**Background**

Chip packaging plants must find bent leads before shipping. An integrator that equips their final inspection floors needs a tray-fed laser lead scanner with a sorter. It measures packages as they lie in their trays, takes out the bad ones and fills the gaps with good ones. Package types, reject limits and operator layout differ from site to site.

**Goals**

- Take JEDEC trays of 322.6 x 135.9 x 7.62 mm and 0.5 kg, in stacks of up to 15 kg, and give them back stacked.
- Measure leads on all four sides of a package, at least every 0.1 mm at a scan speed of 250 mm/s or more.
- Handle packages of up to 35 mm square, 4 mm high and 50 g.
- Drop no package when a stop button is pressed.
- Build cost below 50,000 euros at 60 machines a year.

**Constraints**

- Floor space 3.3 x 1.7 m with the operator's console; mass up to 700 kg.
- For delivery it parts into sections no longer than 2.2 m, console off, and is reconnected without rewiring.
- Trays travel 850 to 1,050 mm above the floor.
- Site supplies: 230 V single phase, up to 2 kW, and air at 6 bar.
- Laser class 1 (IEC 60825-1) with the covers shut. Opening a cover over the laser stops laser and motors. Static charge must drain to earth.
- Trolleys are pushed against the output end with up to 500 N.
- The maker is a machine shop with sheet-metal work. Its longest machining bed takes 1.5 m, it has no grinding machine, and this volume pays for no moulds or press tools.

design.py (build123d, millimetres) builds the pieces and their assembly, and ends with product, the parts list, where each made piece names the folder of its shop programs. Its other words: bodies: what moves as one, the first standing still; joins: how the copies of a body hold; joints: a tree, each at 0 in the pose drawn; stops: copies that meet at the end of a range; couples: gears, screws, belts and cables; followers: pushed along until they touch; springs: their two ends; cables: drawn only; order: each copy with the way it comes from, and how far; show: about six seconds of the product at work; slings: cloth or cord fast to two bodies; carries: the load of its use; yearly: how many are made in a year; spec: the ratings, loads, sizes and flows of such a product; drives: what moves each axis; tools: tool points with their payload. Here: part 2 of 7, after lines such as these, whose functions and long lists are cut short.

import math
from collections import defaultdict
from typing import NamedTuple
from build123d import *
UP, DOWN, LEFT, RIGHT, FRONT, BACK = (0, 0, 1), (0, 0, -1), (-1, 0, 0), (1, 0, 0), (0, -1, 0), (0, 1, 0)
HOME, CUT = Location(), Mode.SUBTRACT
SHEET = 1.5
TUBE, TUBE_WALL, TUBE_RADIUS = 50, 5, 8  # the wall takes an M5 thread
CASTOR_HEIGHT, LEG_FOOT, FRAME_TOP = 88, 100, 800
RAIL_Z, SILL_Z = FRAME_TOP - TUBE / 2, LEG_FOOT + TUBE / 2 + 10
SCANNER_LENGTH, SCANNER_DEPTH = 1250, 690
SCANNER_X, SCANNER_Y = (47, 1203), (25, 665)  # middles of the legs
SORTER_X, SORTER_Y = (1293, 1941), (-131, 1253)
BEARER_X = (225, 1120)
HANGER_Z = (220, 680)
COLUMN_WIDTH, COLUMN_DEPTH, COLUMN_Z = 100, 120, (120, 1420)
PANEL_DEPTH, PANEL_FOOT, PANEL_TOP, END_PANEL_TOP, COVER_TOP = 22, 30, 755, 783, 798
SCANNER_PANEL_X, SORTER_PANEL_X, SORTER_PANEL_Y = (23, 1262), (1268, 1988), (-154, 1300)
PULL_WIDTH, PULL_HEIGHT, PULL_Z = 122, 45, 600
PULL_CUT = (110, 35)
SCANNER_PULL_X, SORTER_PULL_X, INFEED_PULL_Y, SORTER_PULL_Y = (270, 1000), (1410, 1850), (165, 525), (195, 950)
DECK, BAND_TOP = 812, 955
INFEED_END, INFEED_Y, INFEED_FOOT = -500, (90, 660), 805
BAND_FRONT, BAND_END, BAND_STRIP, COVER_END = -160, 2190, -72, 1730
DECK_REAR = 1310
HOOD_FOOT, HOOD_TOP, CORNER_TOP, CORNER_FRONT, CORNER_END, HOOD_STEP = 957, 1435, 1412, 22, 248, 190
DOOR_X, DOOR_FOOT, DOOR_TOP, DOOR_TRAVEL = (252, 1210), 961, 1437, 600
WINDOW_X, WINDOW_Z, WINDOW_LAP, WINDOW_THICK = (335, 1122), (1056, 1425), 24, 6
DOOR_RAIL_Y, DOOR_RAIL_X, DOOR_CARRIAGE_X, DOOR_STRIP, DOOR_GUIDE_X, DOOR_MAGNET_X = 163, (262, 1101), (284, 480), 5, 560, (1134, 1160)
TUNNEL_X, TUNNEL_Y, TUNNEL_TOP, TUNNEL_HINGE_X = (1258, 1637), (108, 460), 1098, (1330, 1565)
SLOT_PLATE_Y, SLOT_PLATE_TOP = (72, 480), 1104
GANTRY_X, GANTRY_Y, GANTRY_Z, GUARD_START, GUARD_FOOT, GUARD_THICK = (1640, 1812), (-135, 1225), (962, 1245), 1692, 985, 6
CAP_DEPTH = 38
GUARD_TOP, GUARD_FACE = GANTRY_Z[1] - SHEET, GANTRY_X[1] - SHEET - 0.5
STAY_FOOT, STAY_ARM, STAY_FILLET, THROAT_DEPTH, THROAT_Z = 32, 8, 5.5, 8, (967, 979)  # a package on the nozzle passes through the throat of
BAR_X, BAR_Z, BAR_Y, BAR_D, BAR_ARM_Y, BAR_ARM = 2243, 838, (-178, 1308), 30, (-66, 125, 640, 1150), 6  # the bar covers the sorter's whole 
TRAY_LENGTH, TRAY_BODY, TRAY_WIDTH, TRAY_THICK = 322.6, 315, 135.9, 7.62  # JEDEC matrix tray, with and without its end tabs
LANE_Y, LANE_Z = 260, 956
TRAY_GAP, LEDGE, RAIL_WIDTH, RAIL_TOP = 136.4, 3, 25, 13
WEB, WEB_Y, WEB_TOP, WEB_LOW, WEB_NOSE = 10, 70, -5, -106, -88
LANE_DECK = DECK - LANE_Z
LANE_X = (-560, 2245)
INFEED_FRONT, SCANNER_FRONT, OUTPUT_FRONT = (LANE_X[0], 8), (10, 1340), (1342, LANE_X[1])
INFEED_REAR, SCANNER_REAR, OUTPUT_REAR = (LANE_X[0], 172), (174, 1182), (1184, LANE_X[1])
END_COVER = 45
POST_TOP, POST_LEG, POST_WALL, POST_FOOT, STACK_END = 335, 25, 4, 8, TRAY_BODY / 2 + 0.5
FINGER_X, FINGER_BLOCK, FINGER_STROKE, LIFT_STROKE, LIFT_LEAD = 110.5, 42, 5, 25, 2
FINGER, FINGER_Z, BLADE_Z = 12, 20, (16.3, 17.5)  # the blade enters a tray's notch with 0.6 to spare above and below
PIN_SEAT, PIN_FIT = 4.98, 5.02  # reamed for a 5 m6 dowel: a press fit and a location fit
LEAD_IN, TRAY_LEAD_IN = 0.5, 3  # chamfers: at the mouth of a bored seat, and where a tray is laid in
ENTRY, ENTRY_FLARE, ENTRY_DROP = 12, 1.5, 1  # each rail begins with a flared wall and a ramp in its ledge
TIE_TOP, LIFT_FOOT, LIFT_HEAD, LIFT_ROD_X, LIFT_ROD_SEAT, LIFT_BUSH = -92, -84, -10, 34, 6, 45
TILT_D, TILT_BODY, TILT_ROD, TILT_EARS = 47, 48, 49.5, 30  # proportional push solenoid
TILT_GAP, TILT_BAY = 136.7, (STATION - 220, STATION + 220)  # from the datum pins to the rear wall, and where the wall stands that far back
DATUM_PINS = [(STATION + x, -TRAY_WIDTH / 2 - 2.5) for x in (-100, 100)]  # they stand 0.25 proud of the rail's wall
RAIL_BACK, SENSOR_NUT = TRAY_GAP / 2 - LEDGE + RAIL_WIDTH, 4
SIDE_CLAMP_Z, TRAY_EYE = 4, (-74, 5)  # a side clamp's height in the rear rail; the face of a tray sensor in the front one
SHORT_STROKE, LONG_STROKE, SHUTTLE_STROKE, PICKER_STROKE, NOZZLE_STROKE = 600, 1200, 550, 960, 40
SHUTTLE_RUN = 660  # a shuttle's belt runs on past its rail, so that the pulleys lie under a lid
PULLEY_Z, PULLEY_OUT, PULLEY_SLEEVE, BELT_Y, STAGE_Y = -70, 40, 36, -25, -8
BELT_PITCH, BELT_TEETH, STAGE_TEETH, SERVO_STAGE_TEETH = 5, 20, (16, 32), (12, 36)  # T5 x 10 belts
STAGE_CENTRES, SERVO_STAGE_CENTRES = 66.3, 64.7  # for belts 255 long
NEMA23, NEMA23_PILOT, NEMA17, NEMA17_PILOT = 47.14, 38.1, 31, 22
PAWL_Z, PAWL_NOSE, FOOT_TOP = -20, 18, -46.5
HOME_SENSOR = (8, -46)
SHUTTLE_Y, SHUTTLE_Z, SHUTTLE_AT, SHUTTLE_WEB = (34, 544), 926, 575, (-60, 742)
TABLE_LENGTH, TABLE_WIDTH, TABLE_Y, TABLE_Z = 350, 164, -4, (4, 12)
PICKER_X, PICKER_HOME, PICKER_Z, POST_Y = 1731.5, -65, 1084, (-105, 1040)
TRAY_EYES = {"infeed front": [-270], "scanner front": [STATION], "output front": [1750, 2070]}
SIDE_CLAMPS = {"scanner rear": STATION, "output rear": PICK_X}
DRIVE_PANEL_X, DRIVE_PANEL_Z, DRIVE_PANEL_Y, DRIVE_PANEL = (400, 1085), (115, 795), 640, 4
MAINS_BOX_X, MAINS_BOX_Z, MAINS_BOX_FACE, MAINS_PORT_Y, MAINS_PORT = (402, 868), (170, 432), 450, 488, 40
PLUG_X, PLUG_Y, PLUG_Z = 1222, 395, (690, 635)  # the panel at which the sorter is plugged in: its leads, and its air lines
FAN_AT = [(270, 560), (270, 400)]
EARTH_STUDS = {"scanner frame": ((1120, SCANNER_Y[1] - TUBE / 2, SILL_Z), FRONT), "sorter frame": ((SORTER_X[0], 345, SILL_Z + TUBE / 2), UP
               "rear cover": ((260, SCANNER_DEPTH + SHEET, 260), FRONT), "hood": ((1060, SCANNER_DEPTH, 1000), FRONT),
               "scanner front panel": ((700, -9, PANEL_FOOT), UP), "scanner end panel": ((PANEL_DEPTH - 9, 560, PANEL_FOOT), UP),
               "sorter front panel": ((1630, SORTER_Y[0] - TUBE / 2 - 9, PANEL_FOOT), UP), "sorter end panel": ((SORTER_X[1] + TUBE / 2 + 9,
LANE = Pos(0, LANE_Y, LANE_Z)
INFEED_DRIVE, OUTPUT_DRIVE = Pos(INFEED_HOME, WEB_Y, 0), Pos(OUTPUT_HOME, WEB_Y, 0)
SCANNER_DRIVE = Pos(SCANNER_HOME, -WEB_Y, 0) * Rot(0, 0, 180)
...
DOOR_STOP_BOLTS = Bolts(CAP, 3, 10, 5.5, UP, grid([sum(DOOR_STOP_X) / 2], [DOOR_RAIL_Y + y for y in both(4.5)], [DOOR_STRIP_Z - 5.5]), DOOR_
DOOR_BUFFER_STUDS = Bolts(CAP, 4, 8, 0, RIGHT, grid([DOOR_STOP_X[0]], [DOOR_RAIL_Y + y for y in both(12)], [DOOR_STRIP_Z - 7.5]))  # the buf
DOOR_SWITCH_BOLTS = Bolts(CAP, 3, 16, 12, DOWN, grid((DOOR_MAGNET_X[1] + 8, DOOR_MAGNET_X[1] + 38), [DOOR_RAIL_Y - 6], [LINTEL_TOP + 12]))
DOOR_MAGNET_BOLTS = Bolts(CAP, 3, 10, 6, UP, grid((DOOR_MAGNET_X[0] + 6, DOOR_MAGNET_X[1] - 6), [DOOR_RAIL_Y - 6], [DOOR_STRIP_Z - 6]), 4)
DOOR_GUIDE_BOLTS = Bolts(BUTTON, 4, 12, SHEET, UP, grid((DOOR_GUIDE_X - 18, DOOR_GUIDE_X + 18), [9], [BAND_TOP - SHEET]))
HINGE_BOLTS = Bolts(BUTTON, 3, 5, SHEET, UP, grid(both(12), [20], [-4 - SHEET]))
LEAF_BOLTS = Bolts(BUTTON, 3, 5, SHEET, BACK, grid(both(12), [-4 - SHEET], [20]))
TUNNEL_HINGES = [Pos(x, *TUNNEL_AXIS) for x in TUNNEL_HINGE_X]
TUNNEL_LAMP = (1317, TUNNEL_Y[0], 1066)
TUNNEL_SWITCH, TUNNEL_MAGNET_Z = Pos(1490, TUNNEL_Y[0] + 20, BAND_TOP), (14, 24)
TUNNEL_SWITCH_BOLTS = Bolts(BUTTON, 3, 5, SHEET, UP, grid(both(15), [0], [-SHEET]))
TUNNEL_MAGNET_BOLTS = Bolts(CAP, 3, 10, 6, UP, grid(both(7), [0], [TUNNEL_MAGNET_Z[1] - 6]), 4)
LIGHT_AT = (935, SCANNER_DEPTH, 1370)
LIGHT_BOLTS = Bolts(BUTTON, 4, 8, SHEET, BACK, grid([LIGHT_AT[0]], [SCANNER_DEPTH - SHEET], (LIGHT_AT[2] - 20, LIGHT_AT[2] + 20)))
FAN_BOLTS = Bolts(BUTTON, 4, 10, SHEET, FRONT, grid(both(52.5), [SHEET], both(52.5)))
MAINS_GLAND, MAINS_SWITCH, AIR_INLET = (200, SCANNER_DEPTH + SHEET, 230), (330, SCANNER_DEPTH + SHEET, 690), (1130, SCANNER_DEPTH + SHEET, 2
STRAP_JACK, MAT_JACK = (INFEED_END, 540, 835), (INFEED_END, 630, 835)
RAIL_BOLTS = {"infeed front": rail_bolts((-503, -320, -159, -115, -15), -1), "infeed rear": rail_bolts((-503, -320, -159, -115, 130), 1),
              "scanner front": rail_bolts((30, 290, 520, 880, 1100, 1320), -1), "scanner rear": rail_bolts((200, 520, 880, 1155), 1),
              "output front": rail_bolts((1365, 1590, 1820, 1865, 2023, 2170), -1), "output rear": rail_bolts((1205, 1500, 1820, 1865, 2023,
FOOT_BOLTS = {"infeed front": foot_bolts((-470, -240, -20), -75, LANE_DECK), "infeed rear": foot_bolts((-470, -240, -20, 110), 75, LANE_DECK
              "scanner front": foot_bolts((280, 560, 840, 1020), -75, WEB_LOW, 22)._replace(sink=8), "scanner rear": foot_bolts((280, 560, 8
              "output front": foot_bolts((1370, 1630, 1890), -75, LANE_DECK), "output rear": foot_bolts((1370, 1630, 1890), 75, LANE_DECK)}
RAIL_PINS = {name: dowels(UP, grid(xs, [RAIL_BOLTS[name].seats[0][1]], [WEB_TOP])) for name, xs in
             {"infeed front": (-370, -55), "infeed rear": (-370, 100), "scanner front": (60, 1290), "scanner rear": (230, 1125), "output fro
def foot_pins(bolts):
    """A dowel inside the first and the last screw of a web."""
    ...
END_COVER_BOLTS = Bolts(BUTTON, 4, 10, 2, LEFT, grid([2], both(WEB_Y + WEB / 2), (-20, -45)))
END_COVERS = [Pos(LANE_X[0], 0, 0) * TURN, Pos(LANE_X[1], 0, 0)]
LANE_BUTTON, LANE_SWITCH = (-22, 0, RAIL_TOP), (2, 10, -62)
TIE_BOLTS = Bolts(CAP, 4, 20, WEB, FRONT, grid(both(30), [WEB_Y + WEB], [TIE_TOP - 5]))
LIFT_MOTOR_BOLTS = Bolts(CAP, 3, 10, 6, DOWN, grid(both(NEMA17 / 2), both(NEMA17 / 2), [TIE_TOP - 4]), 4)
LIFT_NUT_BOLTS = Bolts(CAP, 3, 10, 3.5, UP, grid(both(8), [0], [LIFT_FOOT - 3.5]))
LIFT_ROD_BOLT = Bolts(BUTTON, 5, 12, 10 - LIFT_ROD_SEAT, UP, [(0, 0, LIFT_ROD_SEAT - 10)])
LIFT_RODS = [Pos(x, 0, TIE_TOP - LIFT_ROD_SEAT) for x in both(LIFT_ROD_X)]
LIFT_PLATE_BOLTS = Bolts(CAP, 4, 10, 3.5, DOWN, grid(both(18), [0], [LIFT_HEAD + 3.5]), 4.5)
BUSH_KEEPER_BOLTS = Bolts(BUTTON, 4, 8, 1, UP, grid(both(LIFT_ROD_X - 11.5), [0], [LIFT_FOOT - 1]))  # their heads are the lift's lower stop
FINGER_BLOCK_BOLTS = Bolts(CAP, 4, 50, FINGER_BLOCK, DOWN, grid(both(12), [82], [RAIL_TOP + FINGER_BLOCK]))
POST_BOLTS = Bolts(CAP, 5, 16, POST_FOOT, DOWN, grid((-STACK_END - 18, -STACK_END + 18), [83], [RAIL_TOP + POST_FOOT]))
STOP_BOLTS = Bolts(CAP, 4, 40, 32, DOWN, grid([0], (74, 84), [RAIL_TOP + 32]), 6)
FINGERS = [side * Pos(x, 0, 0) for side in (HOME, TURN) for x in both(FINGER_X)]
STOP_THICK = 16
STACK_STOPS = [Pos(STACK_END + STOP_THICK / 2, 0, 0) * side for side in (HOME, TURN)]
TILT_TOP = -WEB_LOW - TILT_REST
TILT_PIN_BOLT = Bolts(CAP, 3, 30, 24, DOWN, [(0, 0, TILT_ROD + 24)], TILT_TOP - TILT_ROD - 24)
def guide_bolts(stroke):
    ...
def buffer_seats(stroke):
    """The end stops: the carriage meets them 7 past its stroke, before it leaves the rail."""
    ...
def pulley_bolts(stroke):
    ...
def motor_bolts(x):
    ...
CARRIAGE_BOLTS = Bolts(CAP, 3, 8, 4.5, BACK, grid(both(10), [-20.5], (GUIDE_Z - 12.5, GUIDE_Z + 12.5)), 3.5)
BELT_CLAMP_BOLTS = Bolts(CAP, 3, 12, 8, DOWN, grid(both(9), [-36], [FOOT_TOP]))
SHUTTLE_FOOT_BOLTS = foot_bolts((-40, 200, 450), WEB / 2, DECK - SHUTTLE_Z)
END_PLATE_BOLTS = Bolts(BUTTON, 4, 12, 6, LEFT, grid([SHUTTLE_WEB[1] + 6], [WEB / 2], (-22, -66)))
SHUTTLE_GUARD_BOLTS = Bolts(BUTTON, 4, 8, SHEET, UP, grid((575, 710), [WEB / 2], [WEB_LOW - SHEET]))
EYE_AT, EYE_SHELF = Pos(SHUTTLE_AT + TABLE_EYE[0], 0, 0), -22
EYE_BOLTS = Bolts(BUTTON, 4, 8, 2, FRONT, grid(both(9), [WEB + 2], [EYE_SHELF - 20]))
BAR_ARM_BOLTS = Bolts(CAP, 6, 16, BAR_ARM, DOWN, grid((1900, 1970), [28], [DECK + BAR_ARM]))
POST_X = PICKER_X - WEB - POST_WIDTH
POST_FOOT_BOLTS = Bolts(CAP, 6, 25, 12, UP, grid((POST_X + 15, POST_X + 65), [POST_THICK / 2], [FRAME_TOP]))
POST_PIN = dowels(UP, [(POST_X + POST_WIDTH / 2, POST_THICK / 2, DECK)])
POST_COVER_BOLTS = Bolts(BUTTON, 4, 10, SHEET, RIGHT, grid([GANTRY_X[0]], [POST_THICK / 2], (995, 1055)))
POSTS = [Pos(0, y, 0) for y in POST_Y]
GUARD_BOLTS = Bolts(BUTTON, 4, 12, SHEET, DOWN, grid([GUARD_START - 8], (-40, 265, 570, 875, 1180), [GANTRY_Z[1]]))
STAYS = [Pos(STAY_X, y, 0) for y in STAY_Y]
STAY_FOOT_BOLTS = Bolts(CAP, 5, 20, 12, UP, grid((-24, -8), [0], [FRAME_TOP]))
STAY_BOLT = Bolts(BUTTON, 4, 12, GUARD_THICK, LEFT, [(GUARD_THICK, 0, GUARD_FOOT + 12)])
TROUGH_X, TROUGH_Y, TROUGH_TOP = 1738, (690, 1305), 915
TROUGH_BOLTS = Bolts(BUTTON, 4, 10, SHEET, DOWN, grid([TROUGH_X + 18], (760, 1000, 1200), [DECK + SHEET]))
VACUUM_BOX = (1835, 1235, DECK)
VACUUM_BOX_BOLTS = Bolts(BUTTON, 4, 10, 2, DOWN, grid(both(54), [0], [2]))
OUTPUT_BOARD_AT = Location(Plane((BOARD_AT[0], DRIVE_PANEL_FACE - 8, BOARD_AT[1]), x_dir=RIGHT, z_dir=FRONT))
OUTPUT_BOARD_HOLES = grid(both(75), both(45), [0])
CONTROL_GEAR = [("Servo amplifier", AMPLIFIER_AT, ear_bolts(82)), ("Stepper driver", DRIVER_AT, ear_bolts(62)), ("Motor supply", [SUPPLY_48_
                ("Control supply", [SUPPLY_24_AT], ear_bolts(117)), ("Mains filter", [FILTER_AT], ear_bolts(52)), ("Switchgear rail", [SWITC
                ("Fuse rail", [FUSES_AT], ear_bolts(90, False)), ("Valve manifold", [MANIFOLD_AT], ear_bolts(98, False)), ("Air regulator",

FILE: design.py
def make_sorter_side_rail():
    with BuildPart() as rail:
        tube("y", SORTER_Y[0] + TUBE / 2, SORTER_Y[1] - TUBE / 2, SORTER_X[0], RAIL_Z)
        tap(DECK_BOLTS, SIDE_COVER_BOLTS, *[LINK_BOLTS.at(place) for place in UPPER_LINKS], through=TUBE_WALL)
    return rail.part


def make_sorter_side_sill():
    with BuildPart() as sill:
        tube("y", SORTER_Y[0] + TUBE / 2, SORTER_Y[1] - TUBE / 2, SORTER_X[0], SILL_Z)
        tap(SIDE_COVER_BOLTS, *[LINK_BOLTS.at(place) for place in LOWER_LINKS], through=TUBE_WALL)
    return sill.part


def make_sorter_cross_rail():
    with BuildPart() as rail:
        tube("x", SORTER_X[0] + TUBE / 2, SORTER_X[1] - TUBE / 2, 0, 0)
        holes([(sum(SORTER_X) / 2, 0, -TUBE / 2)], UP, 5.5, TUBE_WALL)  # vent
    return rail.part


COLUMN_PORTS = grid([82], [SCANNER_DEPTH], (500, 460))  # cable ways, for signals and for mains


def make_console_column():
    with BuildPart() as column:
        tube("z", *COLUMN_Z, *COLUMN_AT, COLUMN_WIDTH, COLUMN_DEPTH)
        tap(ARM_BOLTS, CONSOLE_PLATE_BOLTS, OUTLET_BOLTS.at(OUTLETS), through=TUBE_WALL)
        holes([point for _, point in CONSOLE_CONTROLS], RIGHT, 24, SHEET + TUBE_WALL)
        holes(SOCKETS, FRONT, 12, TUBE_WALL)
        holes([OUTLETS.position], FRONT, 16, TUBE_WALL)
        holes(COLUMN_PORTS, BACK, 16, TUBE_WALL)
    return column.part


def make_console_plate():
    with BuildPart() as plate:
        prism("x", -SHEET, 0, rectangle(COLUMN_AT[1] - 42, COLUMN_AT[1] + 42, 1044, 1322, 2))
        holes([point for _, point in CONSOLE_CONTROLS], RIGHT, CONTROL_HOLE, SHEET)
        clear(CONSOLE_PLATE_BOLTS)
    return plate.part


def make_column_cap():
    with BuildPart() as cap:
        prism("z", COLUMN_Z[1], COLUMN_Z[1] + 6, rectangle(0, COLUMN_WIDTH, SCANNER_DEPTH, SCANNER_DEPTH + COLUMN_DEPTH, TUBE_RADIUS))
        tap(SWIVEL_BOLTS, through=6)
    return cap.part


def make_frame_link():
    with BuildPart() as link:
        prism("z", SILL_Z + TUBE / 2, SILL_Z + TUBE / 2 + 6, rectangle(*LINK_X, *both(40), 5))
        clear(LINK_BOLTS)
    return link.part


def make_cage_shelf():
    with BuildPart() as shelf:
        prism("z", SHELF_TOP - DRIVE_PANEL, SHELF_TOP, rectangle(85, 385, 8, SCANNER_DEPTH - 8, 5))
        clear(SHELF_BOLTS)
        tap(CAGE_BOLTS, through=DRIVE_PANEL)
    return shelf.part


def make_drive_panel():
    with BuildPart() as panel:
        prism("y", DRIVE_PANEL_FACE, DRIVE_PANEL_Y, rectangle(*DRIVE_PANEL_X, *DRIVE_PANEL_Z, 5))
        clear(DRIVE_PANEL_BOLTS)
        tap(*[bolts.at(Pos(x, DRIVE_PANEL_FACE, z)) for _, places, bolts in CONTROL_GEAR for x, z in places], through=DRIVE_PANEL)
        tap(MAINS_COVER_BOLTS, *[MAINS_WALL_BOLTS.at(place) for place in MAINS_WALLS], through=DRIVE_PANEL)
        holes([(OUTPUT_BOARD_AT * Pos(p)).position for p in OUTPUT_BOARD_HOLES], BACK, 3, 8 + DRIVE_PANEL)
    return panel.part


def make_mains_box_wall():  # turned over for the other end
    x, (low, high) = MAINS_BOX_X[0], MAINS_BOX_Z
    with BuildPart() as wall:
        fold("z", low + 1, high - 1, [(x + 18, DRIVE_PANEL_FACE), (x, DRIVE_PANEL_FACE), (x, MAINS_BOX_FACE + 1)])
        holes([(x, MAINS_PORT_Y, MAINS_BOX_MIDDLE[2])], RIGHT, MAINS_PORT, SHEET)
        clear(MAINS_WALL_BOLTS)
    return wall.part


def make_mains_cover():  # over all 230 V gear; it comes off only with a tool
    (start, end), (low, high), back = MAINS_BOX_X, MAINS_BOX_Z, DRIVE_PANEL_FACE
    with BuildPart() as cover:
        fold("x", start, end, [(back, low - 18), (back, low), (MAINS_BOX_FACE, low), (MAINS_BOX_FACE, high), (back, high), (back, high + 18)])
        for x in range(start + 20, start + 200, 10):  # vents, under and over the supplies
            prism("z", low - SHEET, high + SHEET, rectangle(x, x + 4, back - 125, back - 25, 1), CUT)
        clear(MAINS_COVER_BOLTS)
    return cover.part


def make_plug_panel():
    top = FRAME_TOP - TUBE
    with BuildPart() as panel:
        fold("y", PLUG_Y - 95, PLUG_Y + 95, [(SCANNER_X[1] - 15, top), (PLUG_X, top), (PLUG_X, PLUG_Z[1] - 32)], 3)
        for z in PLUG_Z:
            prism("x", PLUG_X - 3, PLUG_X, rectangle(PLUG_Y - 53, PLUG_Y + 53, z - 19, z + 19, 2), CUT)
        clear(PLUG_PANEL_BOLTS)
        tap(*[BULKHEAD_BOLTS.at(place) for place in BULKHEADS], through=3)
    return panel.part


# ---------------------------------------------------------------- lift-off panels and flat covers

def pull_cutouts(axis, face, middles):
    for u in middles:
        prism(axis, face - 2, face + 2, rectangle(u - PULL_CUT[0] / 2, u + PULL_CUT[0] / 2, PULL_Z - PULL_CUT[1] / 2, PULL_Z + PULL_CUT[1] / 2, 1), CUT)


def earth_hole(name):
    at, way = EARTH_STUDS[name]
    holes([at], way, 4, SHEET)


def make_scanner_front_panel():
    with BuildPart() as panel:
        pan("y", -PANEL_DEPTH, 0, *SCANNER_PANEL_X, PANEL_FOOT, PANEL_TOP)
        pull_cutouts("y", -PANEL_DEPTH, SCANNER_PULL_X)
        earth_hole("scanner front panel")
        clear(*[PANEL_SCREW.at(leg_face(FRONT, x, SCANNER_Y[0])) for x in SCANNER_X])
    return panel.part


def make_sorter_front_panel():
    frame = SORTER_Y[0] - TUBE / 2
    with BuildPart() as panel:
        pan("y", frame - PANEL_DEPTH, frame, *SORTER_PANEL_X, PANEL_FOOT, PANEL_TOP)
        pull_cutouts("y", frame - PANEL_DEPTH, SORTER_PULL_X)
        earth_hole("sorter front panel")
        clear(*[PANEL_SCREW.at(leg_face(FRONT, x, SORTER_Y[0])) for x in SORTER_X])
    return panel.part


def make_scanner_end_panel():
    with BuildPart() as panel:
        pan("x", 0, PANEL_DEPTH, 1, SCANNER_DEPTH - 1, PANEL_FOOT, END_PANEL_TOP)  # room to lift it off, under the infeed
        pull_cutouts("x", 0, INFEED_PULL_Y)
        earth_hole("scanner end panel")
        clear(*[PANEL_SCREW.at(leg_face(LEFT, SCANNER_X[0], y)) for y in SCANNER_Y])
    return panel.part


def make_sorter_end_panel():
    frame = SORTER_X[1] + TUBE / 2
    with BuildPart() as panel:
        pan("x", frame + PANEL_DEPTH, frame, *SORTER_PANEL_Y, PANEL_FOOT, END_PANEL_TOP)
        pull_cutouts("x", frame + PANEL_DEPTH, SORTER_PULL_Y)
        earth_hole("sorter end panel")
        clear(*[PANEL_SCREW.at(leg_face(RIGHT, SORTER_X[1], y)) for y in SORTER_Y])
    return panel.part


KEYHOLE, KEYHOLE_DROP = 18, 11


def hanger(top):
    """A strip that is spot welded between a panel's top and bottom flanges; its keyholes drop over the pins in a leg."""
    fold("x", -18, 18, [(-16, PANEL_FOOT + SHEET), (0, PANEL_FOOT + SHEET), (0, top - SHEET), (-16, top - SHEET)])
    for z in HANGER_Z:
        holes([(0, 0, z - 0.2)], FRONT, 6.4, 3)
        block(-3.2, 3.2, -3, 0, z - KEYHOLE_DROP, z - 0.2, CUT)
        holes([(0, 0, z - KEYHOLE_DROP)], FRONT, KEYHOLE, 3)
    holes(PANEL_SCREW.points(0), BACK, CLEARANCE[PANEL_SCREW.d], SHEET)


def make_front_hanger():
    with BuildPart() as strip:
        hanger(PANEL_TOP)
    return strip.part


def make_end_hanger():
    with BuildPart() as strip:
        hanger(END_PANEL_TOP)
    return strip.part


def make_scanner_rear_cover():
    with BuildPart() as cover:
        prism("y", SCANNER_DEPTH, SCANNER_DEPTH + SHEET, rectangle(COLUMN_WIDTH + 8, SCANNER_PANEL_X[1], PANEL_FOOT, COVER_TOP, 2))
        clear(REAR_COVER_BOLTS, *[FAN_BOLTS.at(Pos(x, SCANNER_DEPTH, z)) for x, z in FAN_AT])
        for x, z in FAN_AT:
            for k in range(-5, 6):
                reach = round(math.sqrt(56 ** 2 - (10 * k) ** 2))
                prism("y", SCANNER_DEPTH, SCANNER_DEPTH + SHEET, rectangle(x - reach, x + reach, z + 10 * k - 3, z + 10 * k + 3, 2), CUT)
        holes([MAINS_GLAND, AIR_INLET], FRONT, CONTROL_HOLE, SHEET)
        holes([MAINS_SWITCH], FRONT, STOP_HOLE, SHEET)
        earth_hole("rear cover")
    return cover.part


def make_sorter_rear_cover():
    frame = SORTER_Y[1] + TUBE / 2
    with BuildPart() as cover:
        prism("y", frame, frame + SHEET, rectangle(SORTER_PANEL_X[0], SORTER_X[1] + TUBE / 2 - 2, PANEL_FOOT, COVER_TOP, 2))
        clear(SORTER_REAR_BOLTS)
    return cover.part


def make_sorter_side_cover():
    with BuildPart() as cover:
        prism("x", SORTER_SIDE, SORTER_SIDE + SHEET, rectangle(SCANNER_DEPTH + 4, SORTER_Y[1] + TUBE / 2, PANEL_FOOT, COVER_TOP, 2))
        clear(SIDE_COVER_BOLTS)
    return cover.part


def make_sorter_filler():
    with BuildPart() as cover:
        prism("x", SORTER_SIDE, SORTER_SIDE + SHEET, rectangle(SORTER_Y[0] - TUBE / 2, -2, PANEL_FOOT, COVER_TOP, 2))
        clear(FILLER_BOLTS)
    return cover.part


# ---------------------------------------------------------------- decks, bands and deck covers

def bracket_bolts(points):
    return [BRACKET_BOLT.at(Pos(p)) for p in points]


# cable ways
INFEED_PORT = (135, LANE_Y)
DECK_PORTS = [(1818, 385), (1870, 370), (1860, 260), (1860, 150), (1890, 85), (1890, 595), (1670, 1110), (1660, 720)]


def make_infeed_plate():
    near, far = LANE_Y - 100, LANE_Y + 100
    with BuildPart() as plate:
        prism("z", FRAME_TOP, DECK, [(INFEED_END + 8, INFEED_Y[0] + 6, 6), (-4, INFEED_Y[0] + 6, 6), (-4, near, 6), (BEARER_X[0] + 20, near, 6),
                                     (BEARER_X[0] + 20, far, 6), (-4, far, 6), (-4, INFEED_Y[1] - 6, 6), (INFEED_END + 8, INFEED_Y[1] - 6, 6)])
        clear(INFEED_PLATE_BOLTS, FOOT_BOLTS["infeed front"].at(LANE), FOOT_BOLTS["infeed rear"].at(LANE), *bracket_bolts(INFEED_BRACKETS))
        pressed(*[foot_pins(FOOT_BOLTS[name]).at(LANE) for name in ("infeed front", "infeed rear")], depth=DECK - FRAME_TOP)
        holes([(*INFEED_PORT, DECK)], DOWN, 30, DECK - FRAME_TOP)
    return plate.part


def make_sorter_deck():
    with BuildPart() as deck:
        prism("z", FRAME_TOP, DECK, rectangle(*SORTER_PANEL_X, SORTER_Y[0] - TUBE / 2, DECK_REAR, 3))
        clear(DECK_BOLTS, FOOT_BOLTS["output front"].at(LANE), FOOT_BOLTS["output rear"].at(LANE), *bracket_bolts(FRONT_BRACKETS + DECK_BRACKETS + REAR_BRACKETS))
        clear(*[SHUTTLE_FOOT_BOLTS.at(place) for place in SHUTTLES], *[POST_FOOT_BOLTS.at(place) for place in POSTS], *[STAY_FOOT_BOLTS.at(place) for place in STAYS])
        pressed(*[foot_pins(FOOT_BOLTS[name]).at(LANE) for name in ("output front", "output rear")], *[foot_pins(SHUTTLE_FOOT_BOLTS).at(place) for place in SHUTTLES],
                *[POST_PIN.at(place) for place in POSTS], depth=DECK - FRAME_TOP)
        tap(TROUGH_BOLTS, VACUUM_BOX_BOLTS.at(Pos(VACUUM_BOX)), *[BAR_ARM_BOLTS.at(Pos(0, y, 0)) for y in BAR_ARM_Y], through=DECK - FRAME_TOP)
        holes([(x, y, DECK) for x, y in DECK_PORTS], DOWN, 30, DECK - FRAME_TOP)
    return deck.part


def make_cover_bracket():  # spot welded under a deck cover
    with BuildPart() as bracket:
        fold("y", -12, 12, [(12, DECK), (-18, DECK), (-18, BAND_TOP - SHEET), (12, BAND_TOP - SHEET)], BRACKET)
        clinch(BRACKET_BOLT, BRACKET)
        clinch(BRACKET_TOP_BOLT, BRACKET)
    return bracket.part


def scanner_band():
    fold("x", 5, SCANNER_LENGTH - 5, [(42, FRAME_TOP), (0, FRAME_TOP), (0, BAND_TOP), (CORNER_FRONT + 2, BAND_TOP)])
    fold("z", FRAME_TOP + 5, BAND_TOP - 5, [(0, HOOD_SKIRT_Y[0][0] - 2), (0, 0), (SCANNER_LENGTH, 0), (SCANNER_LENGTH, HOOD_SKIRT_Y[0][0] - 2)])
    clear(BAND_BOLTS)


def make_scanner_band():
    with BuildPart() as band:
        scanner_band()
        clear(DOOR_GUIDE_BOLTS)
        for bolt in HOOD_FOOT_BOLTS:
            clinch(bolt, SHEET)
    return band.part


def make_scanner_rear_band():
    with BuildPart() as band:
        scanner_band()
        clinch(HOOD_STRAP_BOLTS.at(REAR_BAND.inverse()), SHEET)
    return band.part


INFEED_NOTCH = (LANE_Y - 130, LANE_Y + 130)


def make_infeed_front_cover():
    with BuildPart() as cover:
        fold("x", INFEED_END + SHEET, -2, [(INFEED_Y[0], INFEED_FOOT), (INFEED_Y[0], BAND_TOP), (INFEED_NOTCH[0], BAND_TOP), (INFEED_NOTCH[0], BAND_TOP - 15)])
    return cover.part


def make_infeed_rear_cover():
    with BuildPart() as cover:
        fold("x", INFEED_END + SHEET, -2, [(INFEED_Y[1], INFEED_FOOT), (INFEED_Y[1], BAND_TOP), (INFEED_NOTCH[1], BAND_TOP), (INFEED_NOTCH[1], BAND_TOP - 15)])
    return cover.part


def make_infeed_end_plate():
    low = LANE_Z + WEB_NOSE - 6
    with BuildPart() as plate:
        prism("x", INFEED_END, INFEED_END + SHEET, [(INFEED_Y[0], INFEED_FOOT), (INFEED_Y[1], INFEED_FOOT), (INFEED_Y[1], BAND_TOP, 3), (INFEED_NOTCH[1], BAND_TOP, 3),
                                                    (INFEED_NOTCH[1], low, 3), (INFEED_NOTCH[0], low, 3), (INFEED_NOTCH[0], BAND_TOP, 3), (INFEED_Y[0], BAND_TOP, 3)])
        holes([STRAP_JACK, MAT_JACK], RIGHT, CONTROL_HOLE, SHEET)
    return plate.part


def make_sorter_band():
    start, end = SCANNER_LENGTH + 5, BAND_END - 5
    with BuildPart() as band:
        fold("x", start, POST_X - 1, [(BAND_FRONT, FRAME_TOP), (BAND_FRONT, BAND_TOP), (LANE_Y - 100, BAND_TOP)])
        fold("x", POST_X - 1, COVER_END + 4, [(BAND_FRONT, FRAME_TOP), (BAND_FRONT, BAND_TOP), (POST_Y[0] - 1, BAND_TOP)])  # an open notch for the gantry's post
        fold("x", COVER_END + 4, end, [(BAND_FRONT, FRAME_TOP), (BAND_FRONT, BAND_TOP), (BAND_STRIP, BAND_TOP), (BAND_STRIP, BAND_TOP - 15)])
        fold("z", FRAME_TOP, BAND_TOP - 5, [(SCANNER_LENGTH, -1), (SCANNER_LENGTH, BAND_FRONT), (BAND_END, BAND_FRONT), (BAND_END, BAND_STRIP)])
        clear(TUNNEL_SWITCH_BOLTS.at(TUNNEL_SWITCH), *[BRACKET_TOP_BOLT.at(Pos(p)) for p in DECK_BRACKETS])
    return band.part


def make_rear_deck_cover():
    with BuildPart() as cover:
        fold("x", SCANNER_LENGTH + 5, COVER_END, [(SCANNER_DEPTH - 4, DECK + 2), (SCANNER_DEPTH - 4, BAND_TOP), (LANE_Y + 100, BAND_TOP)])
        clear(*[HINGE_BOLTS.at(place) for place in TUNNEL_HINGES])
    return cover.part


def make_cable_trough():
    with BuildPart() as trough:
        fold("y", *TROUGH_Y, [(TROUGH_X + 30, DECK), (TROUGH_X, DECK), (TROUGH_X, TROUGH_TOP), (TROUGH_X - 14, TROUGH_TOP)])
        clear(TROUGH_BOLTS)
    return trough.part


def make_guard_bar_arm():
    with BuildPart() as arm:
        fold("x", 1885, SORTER_PANEL_X[1] - 3, [(42, DECK), (0, DECK), (0, DECK + 50)], BAR_ARM)
        prism("y", 0, BAR_ARM, [(1885, DECK + 14), (SORTER_PANEL_X[1] + 10, DECK + 14), (SORTER_PANEL_X[1] + 40, BAR_Z - 22), (BAR_X, BAR_Z - 22), (BAR_X, BAR_Z + 22), (1885, BAR_Z + 24)])
        rods([(BAR_X, 0, BAR_Z)], BACK, 44, BAR_ARM)
        holes([(BAR_X, 0, BAR_Z)], BACK, BAR_D + 0.4, BAR_ARM)
        clear(BAR_ARM_BOLTS)
    return arm.part


def make_guard_bar():
    with BuildPart() as bar:
        rods([(0, 0, 0)], UP, BAR_D, BAR_Y[1] - BAR_Y[0])
        holes([(0, 0, 0)], UP, BAR_D - 4, BAR_Y[1] - BAR_Y[0])
    return bar.part


# ---------------------------------------------------------------- hood and door

def hood_wall(outside, inward, front):
    """An end wall; two skirts hang between the bands, either side of the lane's opening."""
    opening, low = LANE_Z + 34, FRAME_TOP + 2
    (a0, a1), (b0, b1) = HOOD_SKIRT_Y
    prism("x", outside, outside + inward * SHEET, front + [(SCANNER_DEPTH, HOOD_TOP, 3), (SCANNER_DEPTH, HOOD_FOOT), (b1, HOOD_FOOT), (b1, low), (b0, low),
                                                           (b0, opening, 3), (a1, opening, 3), (a1, low), (a0, low), (a0, HOOD_FOOT)])
    holes([(outside, y, z) for y, z in SLOT_STUDS], (inward, 0, 0), CLEARANCE[4], SHEET)


def make_hood_left_wall():
    with BuildPart() as wall:
        hood_wall(0, 1, [(CORNER_FRONT, HOOD_FOOT), (CORNER_FRONT, CORNER_TOP, 3), (HOOD_STEP, CORNER_TOP), (HOOD_STEP, HOOD_TOP, 3)])
        holes([LEFT_STOP], RIGHT, STOP_HOLE, SHEET)
        holes(LEFT_CONTROLS, RIGHT, CONTROL_HOLE, SHEET)
    return wall.part


def make_hood_right_wall():
    with BuildPart() as wall:
        hood_wall(SCANNER_LENGTH, -1, [(0, HOOD_FOOT), (0, HOOD_TOP, 3)])
        holes([RIGHT_STOP], LEFT, STOP_HOLE, SHEET)
        holes([RIGHT_LAMP], LEFT, CONTROL_HOLE, SHEET)
    return wall.part

def make_hood_roof():
    with BuildPart() as roof:
        fold("x", SHEET, SCANNER_LENGTH - SHEET, [(SCANNER_DEPTH - 15, BAND_TOP), (SCANNER_DEPTH, BAND_TOP), (SCANNER_DEPTH, HOOD_TOP), (HOOD_STEP, HOOD_TOP), (HOOD_STEP, HOOD_TOP - 55)])
        clear(LIGHT_BOLTS)
        holes([LIGHT_AT], FRONT, 12, SHEET)
        earth_hole("hood")
    return roof.part


def make_hood_corner():
    with BuildPart() as corner:
        fold("x", SHEET, CORNER_END, [(CORNER_FRONT, HOOD_FOOT), (CORNER_FRONT, CORNER_TOP), (HOOD_STEP, CORNER_TOP)])
    return corner.part


def make_hood_jamb():
    with BuildPart() as jamb:
        fold("x", DOOR_X[1] + 5, SCANNER_LENGTH - SHEET, [(0, HOOD_FOOT), (0, HOOD_TOP), (HOOD_STEP, HOOD_TOP)])
        fold("z", HOOD_FOOT, HOOD_TOP - 5, [(SCANNER_LENGTH - SHEET, 0), (DOOR_X[1], 0), (DOOR_X[1], 18)])
    return jamb.part


def make_corner_foot():  # the hood stands on the bands, which brace it lengthwise
    with BuildPart() as foot:
        prism("z", BAND_TOP, HOOD_FOOT, [(0, 4, 2), (CORNER_END + 32, 4, 2), (CORNER_END + 32, CORNER_FRONT + 4, 2), (12, CORNER_FRONT + 4, 4), (12, 60, 2), (0, 60)])
        clear(HOOD_FOOT_BOLTS[0])
    return foot.part


def make_jamb_foot():
    with BuildPart() as foot:
        prism("z", BAND_TOP, HOOD_FOOT, rectangle(DOOR_X[1] - 35, SCANNER_LENGTH, 0, CORNER_FRONT + 2, 2))
        clear(HOOD_FOOT_BOLTS[1])
    return foot.part


def make_hood_strap():  # spot welded along the hood's back, and screwed to the rear band from outside
    with BuildPart() as strap:
        prism("y", SCANNER_DEPTH, SCANNER_DEPTH + 2, rectangle(130, SCANNER_LENGTH - 20, BAND_TOP - 27, BAND_TOP + 30, 3))
        clear(HOOD_STRAP_BOLTS)
    return strap.part


def make_hood_lintel():
    with BuildPart() as lintel:
        fold("x", DOOR_X[0] + 8, SCANNER_LENGTH - SHEET, [(HOOD_STEP - 50, LINTEL_TOP), (HOOD_STEP, LINTEL_TOP), (HOOD_STEP, LINTEL_TOP - 32)], 3)
        clear(*[DOOR_CARRIAGE_BOLTS.at(Pos(x, DOOR_RAIL_Y, LINTEL_TOP)) for x in DOOR_CARRIAGE_X])
        tap(DOOR_SWITCH_BOLTS, through=3)
    return lintel.part


def make_hood_door():
    start, end = DOOR_X
    with BuildPart() as door:
        fold("x", start + 5, end - 5, [(0, DOOR_FOOT), (0, DOOR_TOP), (HOOD_STEP - 2, DOOR_TOP)])
        fold("z", DOOR_FOOT, DOOR_TOP - 5, [(start, 18), (start, 0), (end, 0), (end, 18)])
        prism("y", 0, SHEET, rectangle(*WINDOW_X, *WINDOW_Z, 2), CUT)
        holes(WINDOW_STUDS, BACK, 4, SHEET)
    return door.part


def make_door_window():
    with BuildPart() as window:
        prism("y", SHEET, SHEET + WINDOW_THICK, rectangle(WINDOW_X[0] - WINDOW_LAP, WINDOW_X[1] + WINDOW_LAP, WINDOW_Z[0] - 12, WINDOW_Z[1] + 5, 3))
        holes(WINDOW_STUDS, BACK, 7, SHEET + WINDOW_THICK)
    return window.part


def make_window_strip():
    x = WINDOW_STUDS[0][0]
    with BuildPart() as strip:
        prism("y", SHEET + WINDOW_THICK, 2 * SHEET + WINDOW_THICK, rectangle(x - 10, x + 10, WINDOW_Z[0] - 5, WINDOW_Z[1] - 5, 2))
        holes(WINDOW_STUDS[:3], BACK, CLEARANCE[4], 12)
    return strip.part


def make_door_strip():  # plug welded under the door's top
    with BuildPart() as strip:
        prism("z", DOOR_STRIP_Z, DOOR_STRIP_Z + DOOR_STRIP, rectangle(DOOR_RAIL_X[0], DOOR_MAGNET_X[1], DOOR_RAIL_Y - 15, DOOR_RAIL_Y + 15, 2))
        tap(DOOR_RAIL_BOLTS, DOOR_STOP_BOLTS, DOOR_MAGNET_BOLTS, through=DOOR_STRIP)
    return strip.part


def make_door_channel():  # spot welded inside the door's foot; it runs over the guide
    with BuildPart() as channel:
        fold("x", DOOR_X[0] + 10, DOOR_X[1] - 10, [(SHEET, DOOR_FOOT + 44), (SHEET, DOOR_FOOT + 22), (15.5, DOOR_FOOT + 22), (15.5, DOOR_FOOT)])
    return channel.part


def make_door_guide():
    with BuildPart() as guide:
        block(DOOR_GUIDE_X - 30, DOOR_GUIDE_X + 30, 2.5, 14.5, BAND_TOP, BAND_TOP + 20)
        tap(DOOR_GUIDE_BOLTS)
    return guide.part


def make_door_stop():  # it carries the open door's two buffers
    with BuildPart() as stop:
        block(*DOOR_STOP_X, DOOR_RAIL_Y - DOOR_STOP_WIDE / 2, DOOR_RAIL_Y + DOOR_STOP_WIDE / 2, DOOR_STRIP_Z - DOOR_STOP_HIGH, DOOR_STRIP_Z)
        clear(DOOR_STOP_BOLTS)
        tap(DOOR_BUFFER_STUDS)
    return stop.part


def make_finger_tab():  # spot welded to the door and to the tunnel cover
    with BuildPart() as tab:
        fold("x", -28, 28, [(0, -32), (0, 0), (-24, 0)], 2)
    return tab.part


def make_slot_plate():
    (start, end), lip, near, far = SLOT_PLATE_Y, LANE_Z + 24, LANE_Y - 118, LANE_Y + 118
    with BuildPart() as plate:
        prism("x", 0, SHEET, [(start, HOOD_FOOT), (near, HOOD_FOOT), (near, lip + 6), (far, lip + 6), (far, HOOD_FOOT), (end, HOOD_FOOT), (end, SLOT_PLATE_TOP, 2), (start, SLOT_PLATE_TOP, 2)])
        fold("y", near + 2, far - 2, [(SHEET, lip + 10), (SHEET, lip), (-20, lip)])
        holes([(0, y, z) for y, z in SLOT_STUDS], RIGHT, 4, SHEET)
    return plate.part


def make_left_stop_plate():
    with BuildPart() as plate:
        prism("x", -SHEET, 0, rectangle(28, 122, 1310, 1406, 2))
        holes([LEFT_STOP], LEFT, STOP_HOLE, SHEET)
        holes(LEFT_CONTROLS, LEFT, CONTROL_HOLE, SHEET)
    return plate.part


def make_right_stop_plate():
    with BuildPart() as plate:
        prism("x", SCANNER_LENGTH, SCANNER_LENGTH + SHEET, rectangle(46, 130, 1328, 1406, 2))
        holes([RIGHT_STOP], RIGHT, STOP_HOLE, SHEET)
        holes([RIGHT_LAMP], RIGHT, CONTROL_HOLE, SHEET)
    return plate.part


def make_tunnel_cover():
    with BuildPart() as cover:
        fold("x", *TUNNEL_X, [(TUNNEL_Y[0], BAND_TOP), (TUNNEL_Y[0], TUNNEL_TOP), (TUNNEL_Y[1], TUNNEL_TOP), (TUNNEL_Y[1], BAND_TOP + 9)])
        clear(*[LEAF_BOLTS.at(place) for place in TUNNEL_HINGES])
        holes([TUNNEL_LAMP], BACK, CONTROL_HOLE, SHEET)
    return cover.part


def make_magnet_bracket():  # spot welded inside the tunnel cover, over the guard switch
    wall, seat = TUNNEL_Y[0] + SHEET - TUNNEL_SWITCH.position.Y, TUNNEL_MAGNET_Z[1]
    with BuildPart() as bracket:
        fold("x", -16, 16, [(wall, seat + 24), (wall, seat), (9, seat)], 3)
        tap(TUNNEL_MAGNET_BOLTS, through=3)
    return bracket.part


# ---------------------------------------------------------------- gantry housing

def make_gantry_cap():
    (x0, x1), (z0, z1), face = GANTRY_X, GANTRY_Z, GANTRY_Y[0]
    with BuildPart() as cap:
        prism("y", face, face + SHEET, [(x0 + 5, z0), (x1 - 18, z0), (x1 - 5, z0 + 13), (x1 - 5, z1 - 5), (x0 + 5, z1 - 5)])
        fold("z", z0, z1 - 5, [(x0, face + CAP_DEPTH), (x0, face), (x0 + 20, face)])
        fold("z", z0 + 15, z1 - 5, [(x1, face + 14), (x1, face), (x1 - 20, face)])
        fold("x", x0 + 5, x1 - 5, [(face + CAP_DEPTH, z1), (face, z1), (face, z1 - 20)])
    return cap.part


def make_gantry_cover():
    with BuildPart() as cover:
        fold("y", GANTRY_Y[0] + CAP_DEPTH, GANTRY_Y[1], [(GANTRY_X[0], LANE_Z + 19), (GANTRY_X[0], GANTRY_Z[1]), (GUARD_START, GANTRY_Z[1])])
        clear(GUARD_BOLTS, *[POST_COVER_BOLTS.at(place) for place in POSTS])
    return cover.part


def make_gantry_guard():
    with BuildPart() as guard:
        fold("y", GANTRY_Y[0] + 8, GANTRY_Y[1] - GUARD_THICK, [(GUARD_START - 20, GUARD_TOP), (GUARD_FACE, GUARD_TOP), (GUARD_FACE, GUARD_FOOT)], GUARD_THICK)
        holes(GUARD_BOLTS.points(SHEET), DOWN, 5.5, GUARD_THICK)  # room for the acrylic to grow
        holes([STAY_BOLT.at(place).seats[0] for place in STAYS], LEFT, 5.5, GUARD_THICK)
    return guard.part


def make_guard_end_pane():
    with BuildPart() as pane:
        prism("y", GANTRY_Y[1] - GUARD_THICK, GANTRY_Y[1], [(GANTRY_X[0] + 4, GUARD_FOOT), (GUARD_FACE, GUARD_FOOT), (GUARD_FACE, GUARD_TOP, 2 * GUARD_THICK), (GANTRY_X[0] + 4, GUARD_TOP, 3)])
    return pane.part


def make_guard_stay():  # it backs the guard's lower edge, and bows out under it round the packages' way
    top, seat, bow, (shoulder, roof) = GUARD_FOOT + 22, GUARD_FOOT - 2, THROAT_DEPTH + STAY_ARM, THROAT_Z
    outside = [(0, DECK), (0, shoulder - STAY_ARM - bow, STAY_FILLET), (bow, shoulder - STAY_ARM, 3), (bow, seat, 3)]
    relief = [(-2, seat, STAY_FILLET), (-2, seat + 8, STAY_FILLET), (0, seat + 10)]  # for the guard's edge
    throat = [(-STAY_ARM, roof), (THROAT_DEPTH, roof, STAY_FILLET), (THROAT_DEPTH, shoulder, STAY_FILLET), (-STAY_FOOT, shoulder)]
    with BuildPart() as stay:
        prism("y", -5, 5, [(-STAY_FOOT, DECK), *outside, *relief, (0, top), (-STAY_ARM, top), *throat])
        tap(STAY_FOOT_BOLTS)
        tap(STAY_BOLT, through=STAY_ARM)
    return stay.part


# ---------------------------------------------------------------- lanes

def motor_x(stroke, centres=STAGE_CENTRES):
    return stroke + PULLEY_OUT - centres


def transport_holes(place, stroke, centres=STAGE_CENTRES, reach=None):
    """What a web needs for one transport: rail, end stops, idlers, motor and home sensor. With reach, the rail ends before the belt does."""
    x, reach = motor_x(stroke, centres), reach or stroke
    tap(guide_bolts(reach).at(place), pulley_bolts(stroke).at(place), motor_bolts(x).at(place), through=WEB)
    with Locations(place):
        holes([(x, 0, PULLEY_Z)], BACK, NEMA23_PILOT + 0.1, WEB)
        holes([(HOME_SENSOR[0], 0, HOME_SENSOR[1])], BACK, 8, WEB)
        holes(buffer_seats(reach), BACK, 4, WEB)


def web(name, side, lower_edge):
    """A side plate of the main lane, from the corners of its lower edge."""
    prism("y", side * WEB_Y, side * (WEB_Y + WEB), lower_edge + [(lower_edge[-1][0], WEB_TOP), (lower_edge[0][0], WEB_TOP)])
    tap(RAIL_BOLTS[name], FOOT_BOLTS[name])
    pressed(RAIL_PINS[name])
    hole_and_slot(foot_pins(FOOT_BOLTS[name]))


def stacker_web_holes(stacker, end_cover):
    clear(TIE_BOLTS.at(stacker), TIE_BOLTS.at(stacker * TURN))
    tap(END_COVER_BOLTS.at(end_cover))


INFEED_NOSE = [(LANE_X[0], WEB_NOSE), (INFEED_END + 8, WEB_NOSE, 8), (INFEED_END + 8, LANE_DECK)]
OUTPUT_NOSE = [(1980, LANE_DECK), (1980, WEB_LOW, 8), (LANE_X[1] - END_COVER - 5, WEB_LOW), (LANE_X[1] - END_COVER - 5, WEB_NOSE, 8), (LANE_X[1], WEB_NOSE)]


def make_infeed_front_web():
    with BuildPart() as plate:
        web("infeed front", -1, INFEED_NOSE + [(INFEED_FRONT[1], LANE_DECK)])
        stacker_web_holes(INFEED_STACKER, END_COVERS[0])
    return plate.part


def make_infeed_rear_web():
    with BuildPart() as plate:
        web("infeed rear", 1, INFEED_NOSE + [(INFEED_REAR[1], LANE_DECK)])
        stacker_web_holes(INFEED_STACKER, END_COVERS[0])
        transport_holes(INFEED_DRIVE, SHORT_STROKE)
    return plate.part


def make_scanner_front_web():
    with BuildPart() as plate:
        web("scanner front", -1, [(x, WEB_LOW) for x in SCANNER_FRONT])
        transport_holes(SCANNER_DRIVE, LONG_STROKE)
    return plate.part


def make_scanner_rear_web():
    with BuildPart() as plate:
        web("scanner rear", 1, [(x, WEB_LOW) for x in SCANNER_REAR])
    return plate.part


def make_output_front_web():
    with BuildPart() as plate:
        web("output front", -1, [(OUTPUT_FRONT[0], LANE_DECK)] + OUTPUT_NOSE)
        stacker_web_holes(OUTPUT_STACKER, END_COVERS[1])
    return plate.part


def make_output_rear_web():
    with BuildPart() as plate:
        web("output rear", 1, [(OUTPUT_REAR[0], WEB_LOW + 4), (1325, WEB_LOW + 4, 8), (1325, LANE_DECK)] + OUTPUT_NOSE)
        stacker_web_holes(OUTPUT_STACKER, END_COVERS[1])
        transport_holes(OUTPUT_DRIVE, SHORT_STROKE)
    return plate.part


def rail_entry(side, span):
    """The corners of the ramp on which a tray comes onto a rail: along the lip, and back along the wall."""
    start, lip, wall = span[0] - 0.8, side * (TRAY_GAP / 2 - LEDGE), side * TRAY_GAP / 2
    return [(start, lip, -ENTRY_DROP), (start + ENTRY, lip, 0), (start + ENTRY, wall, 0), (start, wall + side * ENTRY_FLARE, -ENTRY_DROP)]


def tray_rail(name, side, span, stacker=None):
    """A rail with a ledge for the JEDEC tray's edge, and the holes of its sensors, its side clamp and the stacker that stands on it."""
    start, end = max(span[0] - 0.8, LANE_X[0] + END_COVER + 1), min(span[1] + 0.8, LANE_X[1] - END_COVER - 1)
    lip, wall = side * (TRAY_GAP / 2 - LEDGE), side * TRAY_GAP / 2
    prism("x", start, end, [(lip, WEB_TOP), (side * RAIL_BACK, WEB_TOP), (side * RAIL_BACK, RAIL_TOP), (wall, RAIL_TOP), (wall, 0), (lip, 0)])
    if span[0] > LANE_X[0]:
        extrude(Face(Wire.make_polygon(rail_entry(side, span))), amount=RAIL_TOP + ENTRY_DROP, dir=UP, mode=CUT)
    clear(RAIL_BOLTS[name])
    hole_and_slot(RAIL_PINS[name], depth=RAIL_TOP - WEB_TOP)
    for x in TRAY_EYES.get(name, ()):
        holes([(x, -RAIL_BACK, TRAY_EYE[1])], BACK, 8, RAIL_WIDTH)  # M8 x 1
    if name in SIDE_CLAMPS:
        for d, depth in ((10, 8), (9, 12), (4.5, RAIL_WIDTH)):  # M10 x 1, and the rod's way
            holes([(SIDE_CLAMPS[name], RAIL_BACK, SIDE_CLAMP_Z)], FRONT, d, depth)
    if stacker:
        tap(*[FINGER_BLOCK_BOLTS.at(stacker * place) for place in FINGERS], *[STOP_BOLTS.at(stacker * place) for place in STACK_STOPS], *[post_bolts(hand).at(stacker) for hand in (1, -1)])


def post_bolts(hand):
    return POST_BOLTS._replace(seats=[(x, hand * y, z) for x, y, z in POST_BOLTS.seats])


def make_infeed_front_rail():
    with BuildPart() as rail:
        tray_rail("infeed front", -1, INFEED_FRONT, INFEED_STACKER)
    return rail.part


def make_infeed_rear_rail():
    with BuildPart() as rail:
        tray_rail("infeed rear", 1, INFEED_REAR, INFEED_STACKER)
    return rail.part


def make_station_front_rail():
    with BuildPart() as rail:
        tray_rail("scanner front", -1, SCANNER_FRONT)
        for x, y in DATUM_PINS:
            prism("z", 0, RAIL_TOP, [(x - 14, -60), (x - 14, y - 8, 5), (x + 14, y - 8, 5), (x + 14, -60)], CUT)
        holes([(x, y, 0) for x, y in DATUM_PINS], DOWN, PIN_SEAT, -WEB_TOP)
    return rail.part


def make_station_rear_rail():  # its wall leaves room for the diagonal of a tilted tray
    wall, back, (start, end) = TRAY_GAP / 2, TILT_GAP - TRAY_WIDTH / 2, TILT_BAY
    with BuildPart() as rail:
        tray_rail("scanner rear", 1, SCANNER_REAR)
        prism("z", 0, RAIL_TOP, [(start - ENTRY, wall), (end + ENTRY, wall), (end, back), (start, back)], CUT)
    return rail.part


def make_output_front_rail():
    with BuildPart() as rail:
        tray_rail("output front", -1, OUTPUT_FRONT, OUTPUT_STACKER)
    return rail.part


def make_output_rear_rail():
    with BuildPart() as rail:
        tray_rail("output rear", 1, OUTPUT_REAR, OUTPUT_STACKER)
    return rail.part


def lane_end_cover():
    pan("x", 2, 2 - END_COVER, -108, 108, WEB_NOSE - 4, RAIL_TOP, 2)
    clear(END_COVER_BOLTS)
    holes([LANE_BUTTON], DOWN, CONTROL_HOLE, 2)


def make_lane_end_cover():
    with BuildPart() as cover:
        lane_end_cover()
    return cover.part


def make_output_end_cover():
    with BuildPart() as cover:
        lane_end_cover()
        holes([LANE_SWITCH], LEFT, CONTROL_HOLE, 2)
    return cover.part


def make_tilt_pin():
    with BuildPart() as pin:
        rods([(0, 0, TILT_ROD)], UP, 12, TILT_TOP - TILT_ROD)
        clear(TILT_PIN_BOLT)
    return pin.part


def make_carriage_bracket():
    belt = PULLEY_Z + pitch_radius(BELT_TEETH)
    with BuildPart() as bracket:
        prism("x", -20, 20, [(-16, -6), (-24, -6), (-24, FOOT_TOP), (-41, FOOT_TOP), (-41, FOOT_TOP - 8), (-16, FOOT_TOP - 8)])
        block(-20, 20, BELT_Y - 6, BELT_Y + 6, FOOT_TOP - 8, belt + 0.6, CUT)
        clear(CARRIAGE_BOLTS, BELT_CLAMP_BOLTS)
        holes([(0, -24, PAWL_Z)], BACK, 4, 8)
    return bracket.part


def make_pusher_pawl():  # its tail lies on the bracket's foot; a tray that overtakes it presses the nose down
    with BuildPart() as pawl:
        prism("y", -3, 3, [(PAWL_NOSE, 25, 1), (PAWL_NOSE - 4, 25, 1), (-4, 9, 5), (-26, 2, 3), (-26, FOOT_TOP - PAWL_Z, 2), (-13, FOOT_TOP - PAWL_Z, 2), (-3, -10, 3), (9, -6, 5), (PAWL_NOSE, 12, 3)])
        holes([(0, -3, 0)], BACK, 5.05, 6)
    return pawl.part


# ---------------------------------------------------------------- stackers

def make_lift_tie():
    with BuildPart() as tie:
        block(-45, 45, -WEB_Y, WEB_Y, TIE_TOP - 10, TIE_TOP)
        clear(LIFT_MOTOR_BOLTS, *[LIFT_ROD_BOLT.at(place) for place in LIFT_RODS])
        tap(TIE_BOLTS, TIE_BOLTS.at(TURN))
        holes([(0, 0, TIE_TOP)], DOWN, NEMA17_PILOT + 0.1, 10)
        holes(grid(both(LIFT_ROD_X), [0], [TIE_TOP]), DOWN, 8.1, LIFT_ROD_SEAT)
    return tie.part


def make_lift_block():
    with BuildPart() as body:
        block(-48, 48, -15, 15, LIFT_FOOT, LIFT_HEAD)
        holes([(0, 0, LIFT_FOOT), *grid(both(LIFT_ROD_X), [0], [LIFT_FOOT])], UP, 10.3, LIFT_HEAD - LIFT_FOOT)
        holes(grid(both(LIFT_ROD_X), [0], [LIFT_FOOT]), UP, 15, LIFT_BUSH)
        tap(LIFT_NUT_BOLTS, LIFT_PLATE_BOLTS, BUSH_KEEPER_BOLTS)
    return body.part


def make_lift_plate():
    with BuildPart() as plate:
        prism("z", LIFT_HEAD, LIFT_HEAD + 8, rectangle(-140, 140, -28, 28, 6))
        clear(LIFT_PLATE_BOLTS)
    return plate.part


FINGER_FACE = TRAY_GAP / 2 + 0.3


def make_finger_block():
    half = FINGER / 2 + 0.05
    with BuildPart() as body:
        block(-18, 18, FINGER_FACE, FINGER_FACE + 30, RAIL_TOP, RAIL_TOP + FINGER_BLOCK)
        chamfer(body.edges().group_by(Axis.Z)[-1].sort_by(Axis.Y)[0], TRAY_LEAD_IN)
        prism("z", RAIL_TOP, RAIL_TOP + 2 * half, [(-half, FINGER_FACE), (half, FINGER_FACE), (half, FINGER_FACE + 17, 3), (-half, FINGER_FACE + 17, 3)], CUT)  # the rail is its floor
        clear(FINGER_BLOCK_BOLTS)
        holes([(0, FINGER_FACE + 30, FINGER_Z)], FRONT, 9, 16)
        holes([(0, FINGER_FACE + 30, FINGER_Z)], FRONT, 10, 11)
    return body.part


FINGER_SCREW = (0, FINGER_FACE + 5, FINGER_Z - 6.5)


def make_stack_finger():  # it slips onto the cylinder's rod, and a set screw holds it, which a key reaches from under the block
    with BuildPart() as finger:
        block(*both(FINGER / 2), FINGER_FACE, FINGER_FACE + 8, RAIL_TOP + 0.05, RAIL_TOP + 0.05 + FINGER)
        block(*both(FINGER / 2), FINGER_FACE - 3.5, FINGER_FACE, *BLADE_Z)
        holes([(0, FINGER_FACE, FINGER_Z)], BACK, 3.1, 8)
        holes([(*FINGER_SCREW[:2], RAIL_TOP)], UP, 3, FINGER + 1)
    return finger.part


def make_stack_post():
    """An angle; its datum is the inside corner, which a corner of the stack leans on."""
    leg, back = POST_LEG - POST_WALL, -POST_WALL
    with BuildPart() as post:
        prism("z", RAIL_TOP + POST_FOOT, POST_TOP, [(0, 0), (leg, 0), (leg, back), (back, back), (back, leg), (0, leg)])
        holes([(leg / 2, back, POST_TOP - 12)], BACK, 4.5, POST_WALL)
        holes([(back, leg / 2, POST_TOP - 12)], RIGHT, 4.5, POST_WALL)
    return post.part


def make_post_foot():  # turned over for the other side of the lane
    end, toe = -STACK_END, FINGER_FACE - POST_LEG + POST_WALL
    with BuildPart() as foot:
        prism("z", RAIL_TOP, RAIL_TOP + POST_FOOT, [(end, FINGER_FACE), (end + 27, FINGER_FACE, 2), (end + 27, 92, 3), (end - 27, 92, 3), (end - 27, FINGER_FACE, 3),
                                                    (end - 10, FINGER_FACE, 3), (end - 10, toe, 2), (end, toe)])
        clear(POST_BOLTS)
    return foot.part


STOP_Y, STOP_TOP = (58, 90), RAIL_TOP + 38


def make_stack_stop():
    (near, far), wall = STOP_Y, TRAY_GAP / 2 - 3.2
    with BuildPart() as stop:
        prism("x", *both(STOP_THICK / 2), [(near, 1), (wall, 1), (wall, RAIL_TOP, 3), (far, RAIL_TOP), (far, STOP_TOP), (near, STOP_TOP)])
        chamfer(stop.edges().group_by(Axis.Z)[-1].filter_by(Axis.Y), TRAY_LEAD_IN)
        clear(STOP_BOLTS)
    return stop.part


# ---------------------------------------------------------------- shuttles

def make_shuttle_web():
    deck, (start, end) = DECK - SHUTTLE_Z, SHUTTLE_WEB
    with BuildPart() as plate:
        prism("y", 0, WEB, [(start, deck), (540, deck), (540, WEB_LOW, 7), (end - 20, WEB_LOW), (end - 12, -80, 7), (end, -80), (end, WEB_TOP), (start, WEB_TOP)])
        tap(SHUTTLE_FOOT_BOLTS, END_PLATE_BOLTS, SHUTTLE_GUARD_BOLTS)
        tap(EYE_BOLTS.at(EYE_AT), through=WEB)
        hole_and_slot(foot_pins(SHUTTLE_FOOT_BOLTS))
        transport_holes(HOME, SHUTTLE_RUN, reach=SHORT_STROKE)
    return plate.part


def make_shuttle_end_plate():
    with BuildPart() as plate:
        prism("x", SHUTTLE_WEB[1], SHUTTLE_WEB[1] + 6, rectangle(TABLE_Y - 80, TABLE_Y + 80, -80, -4, 3))
        clear(END_PLATE_BOLTS)
    return plate.part
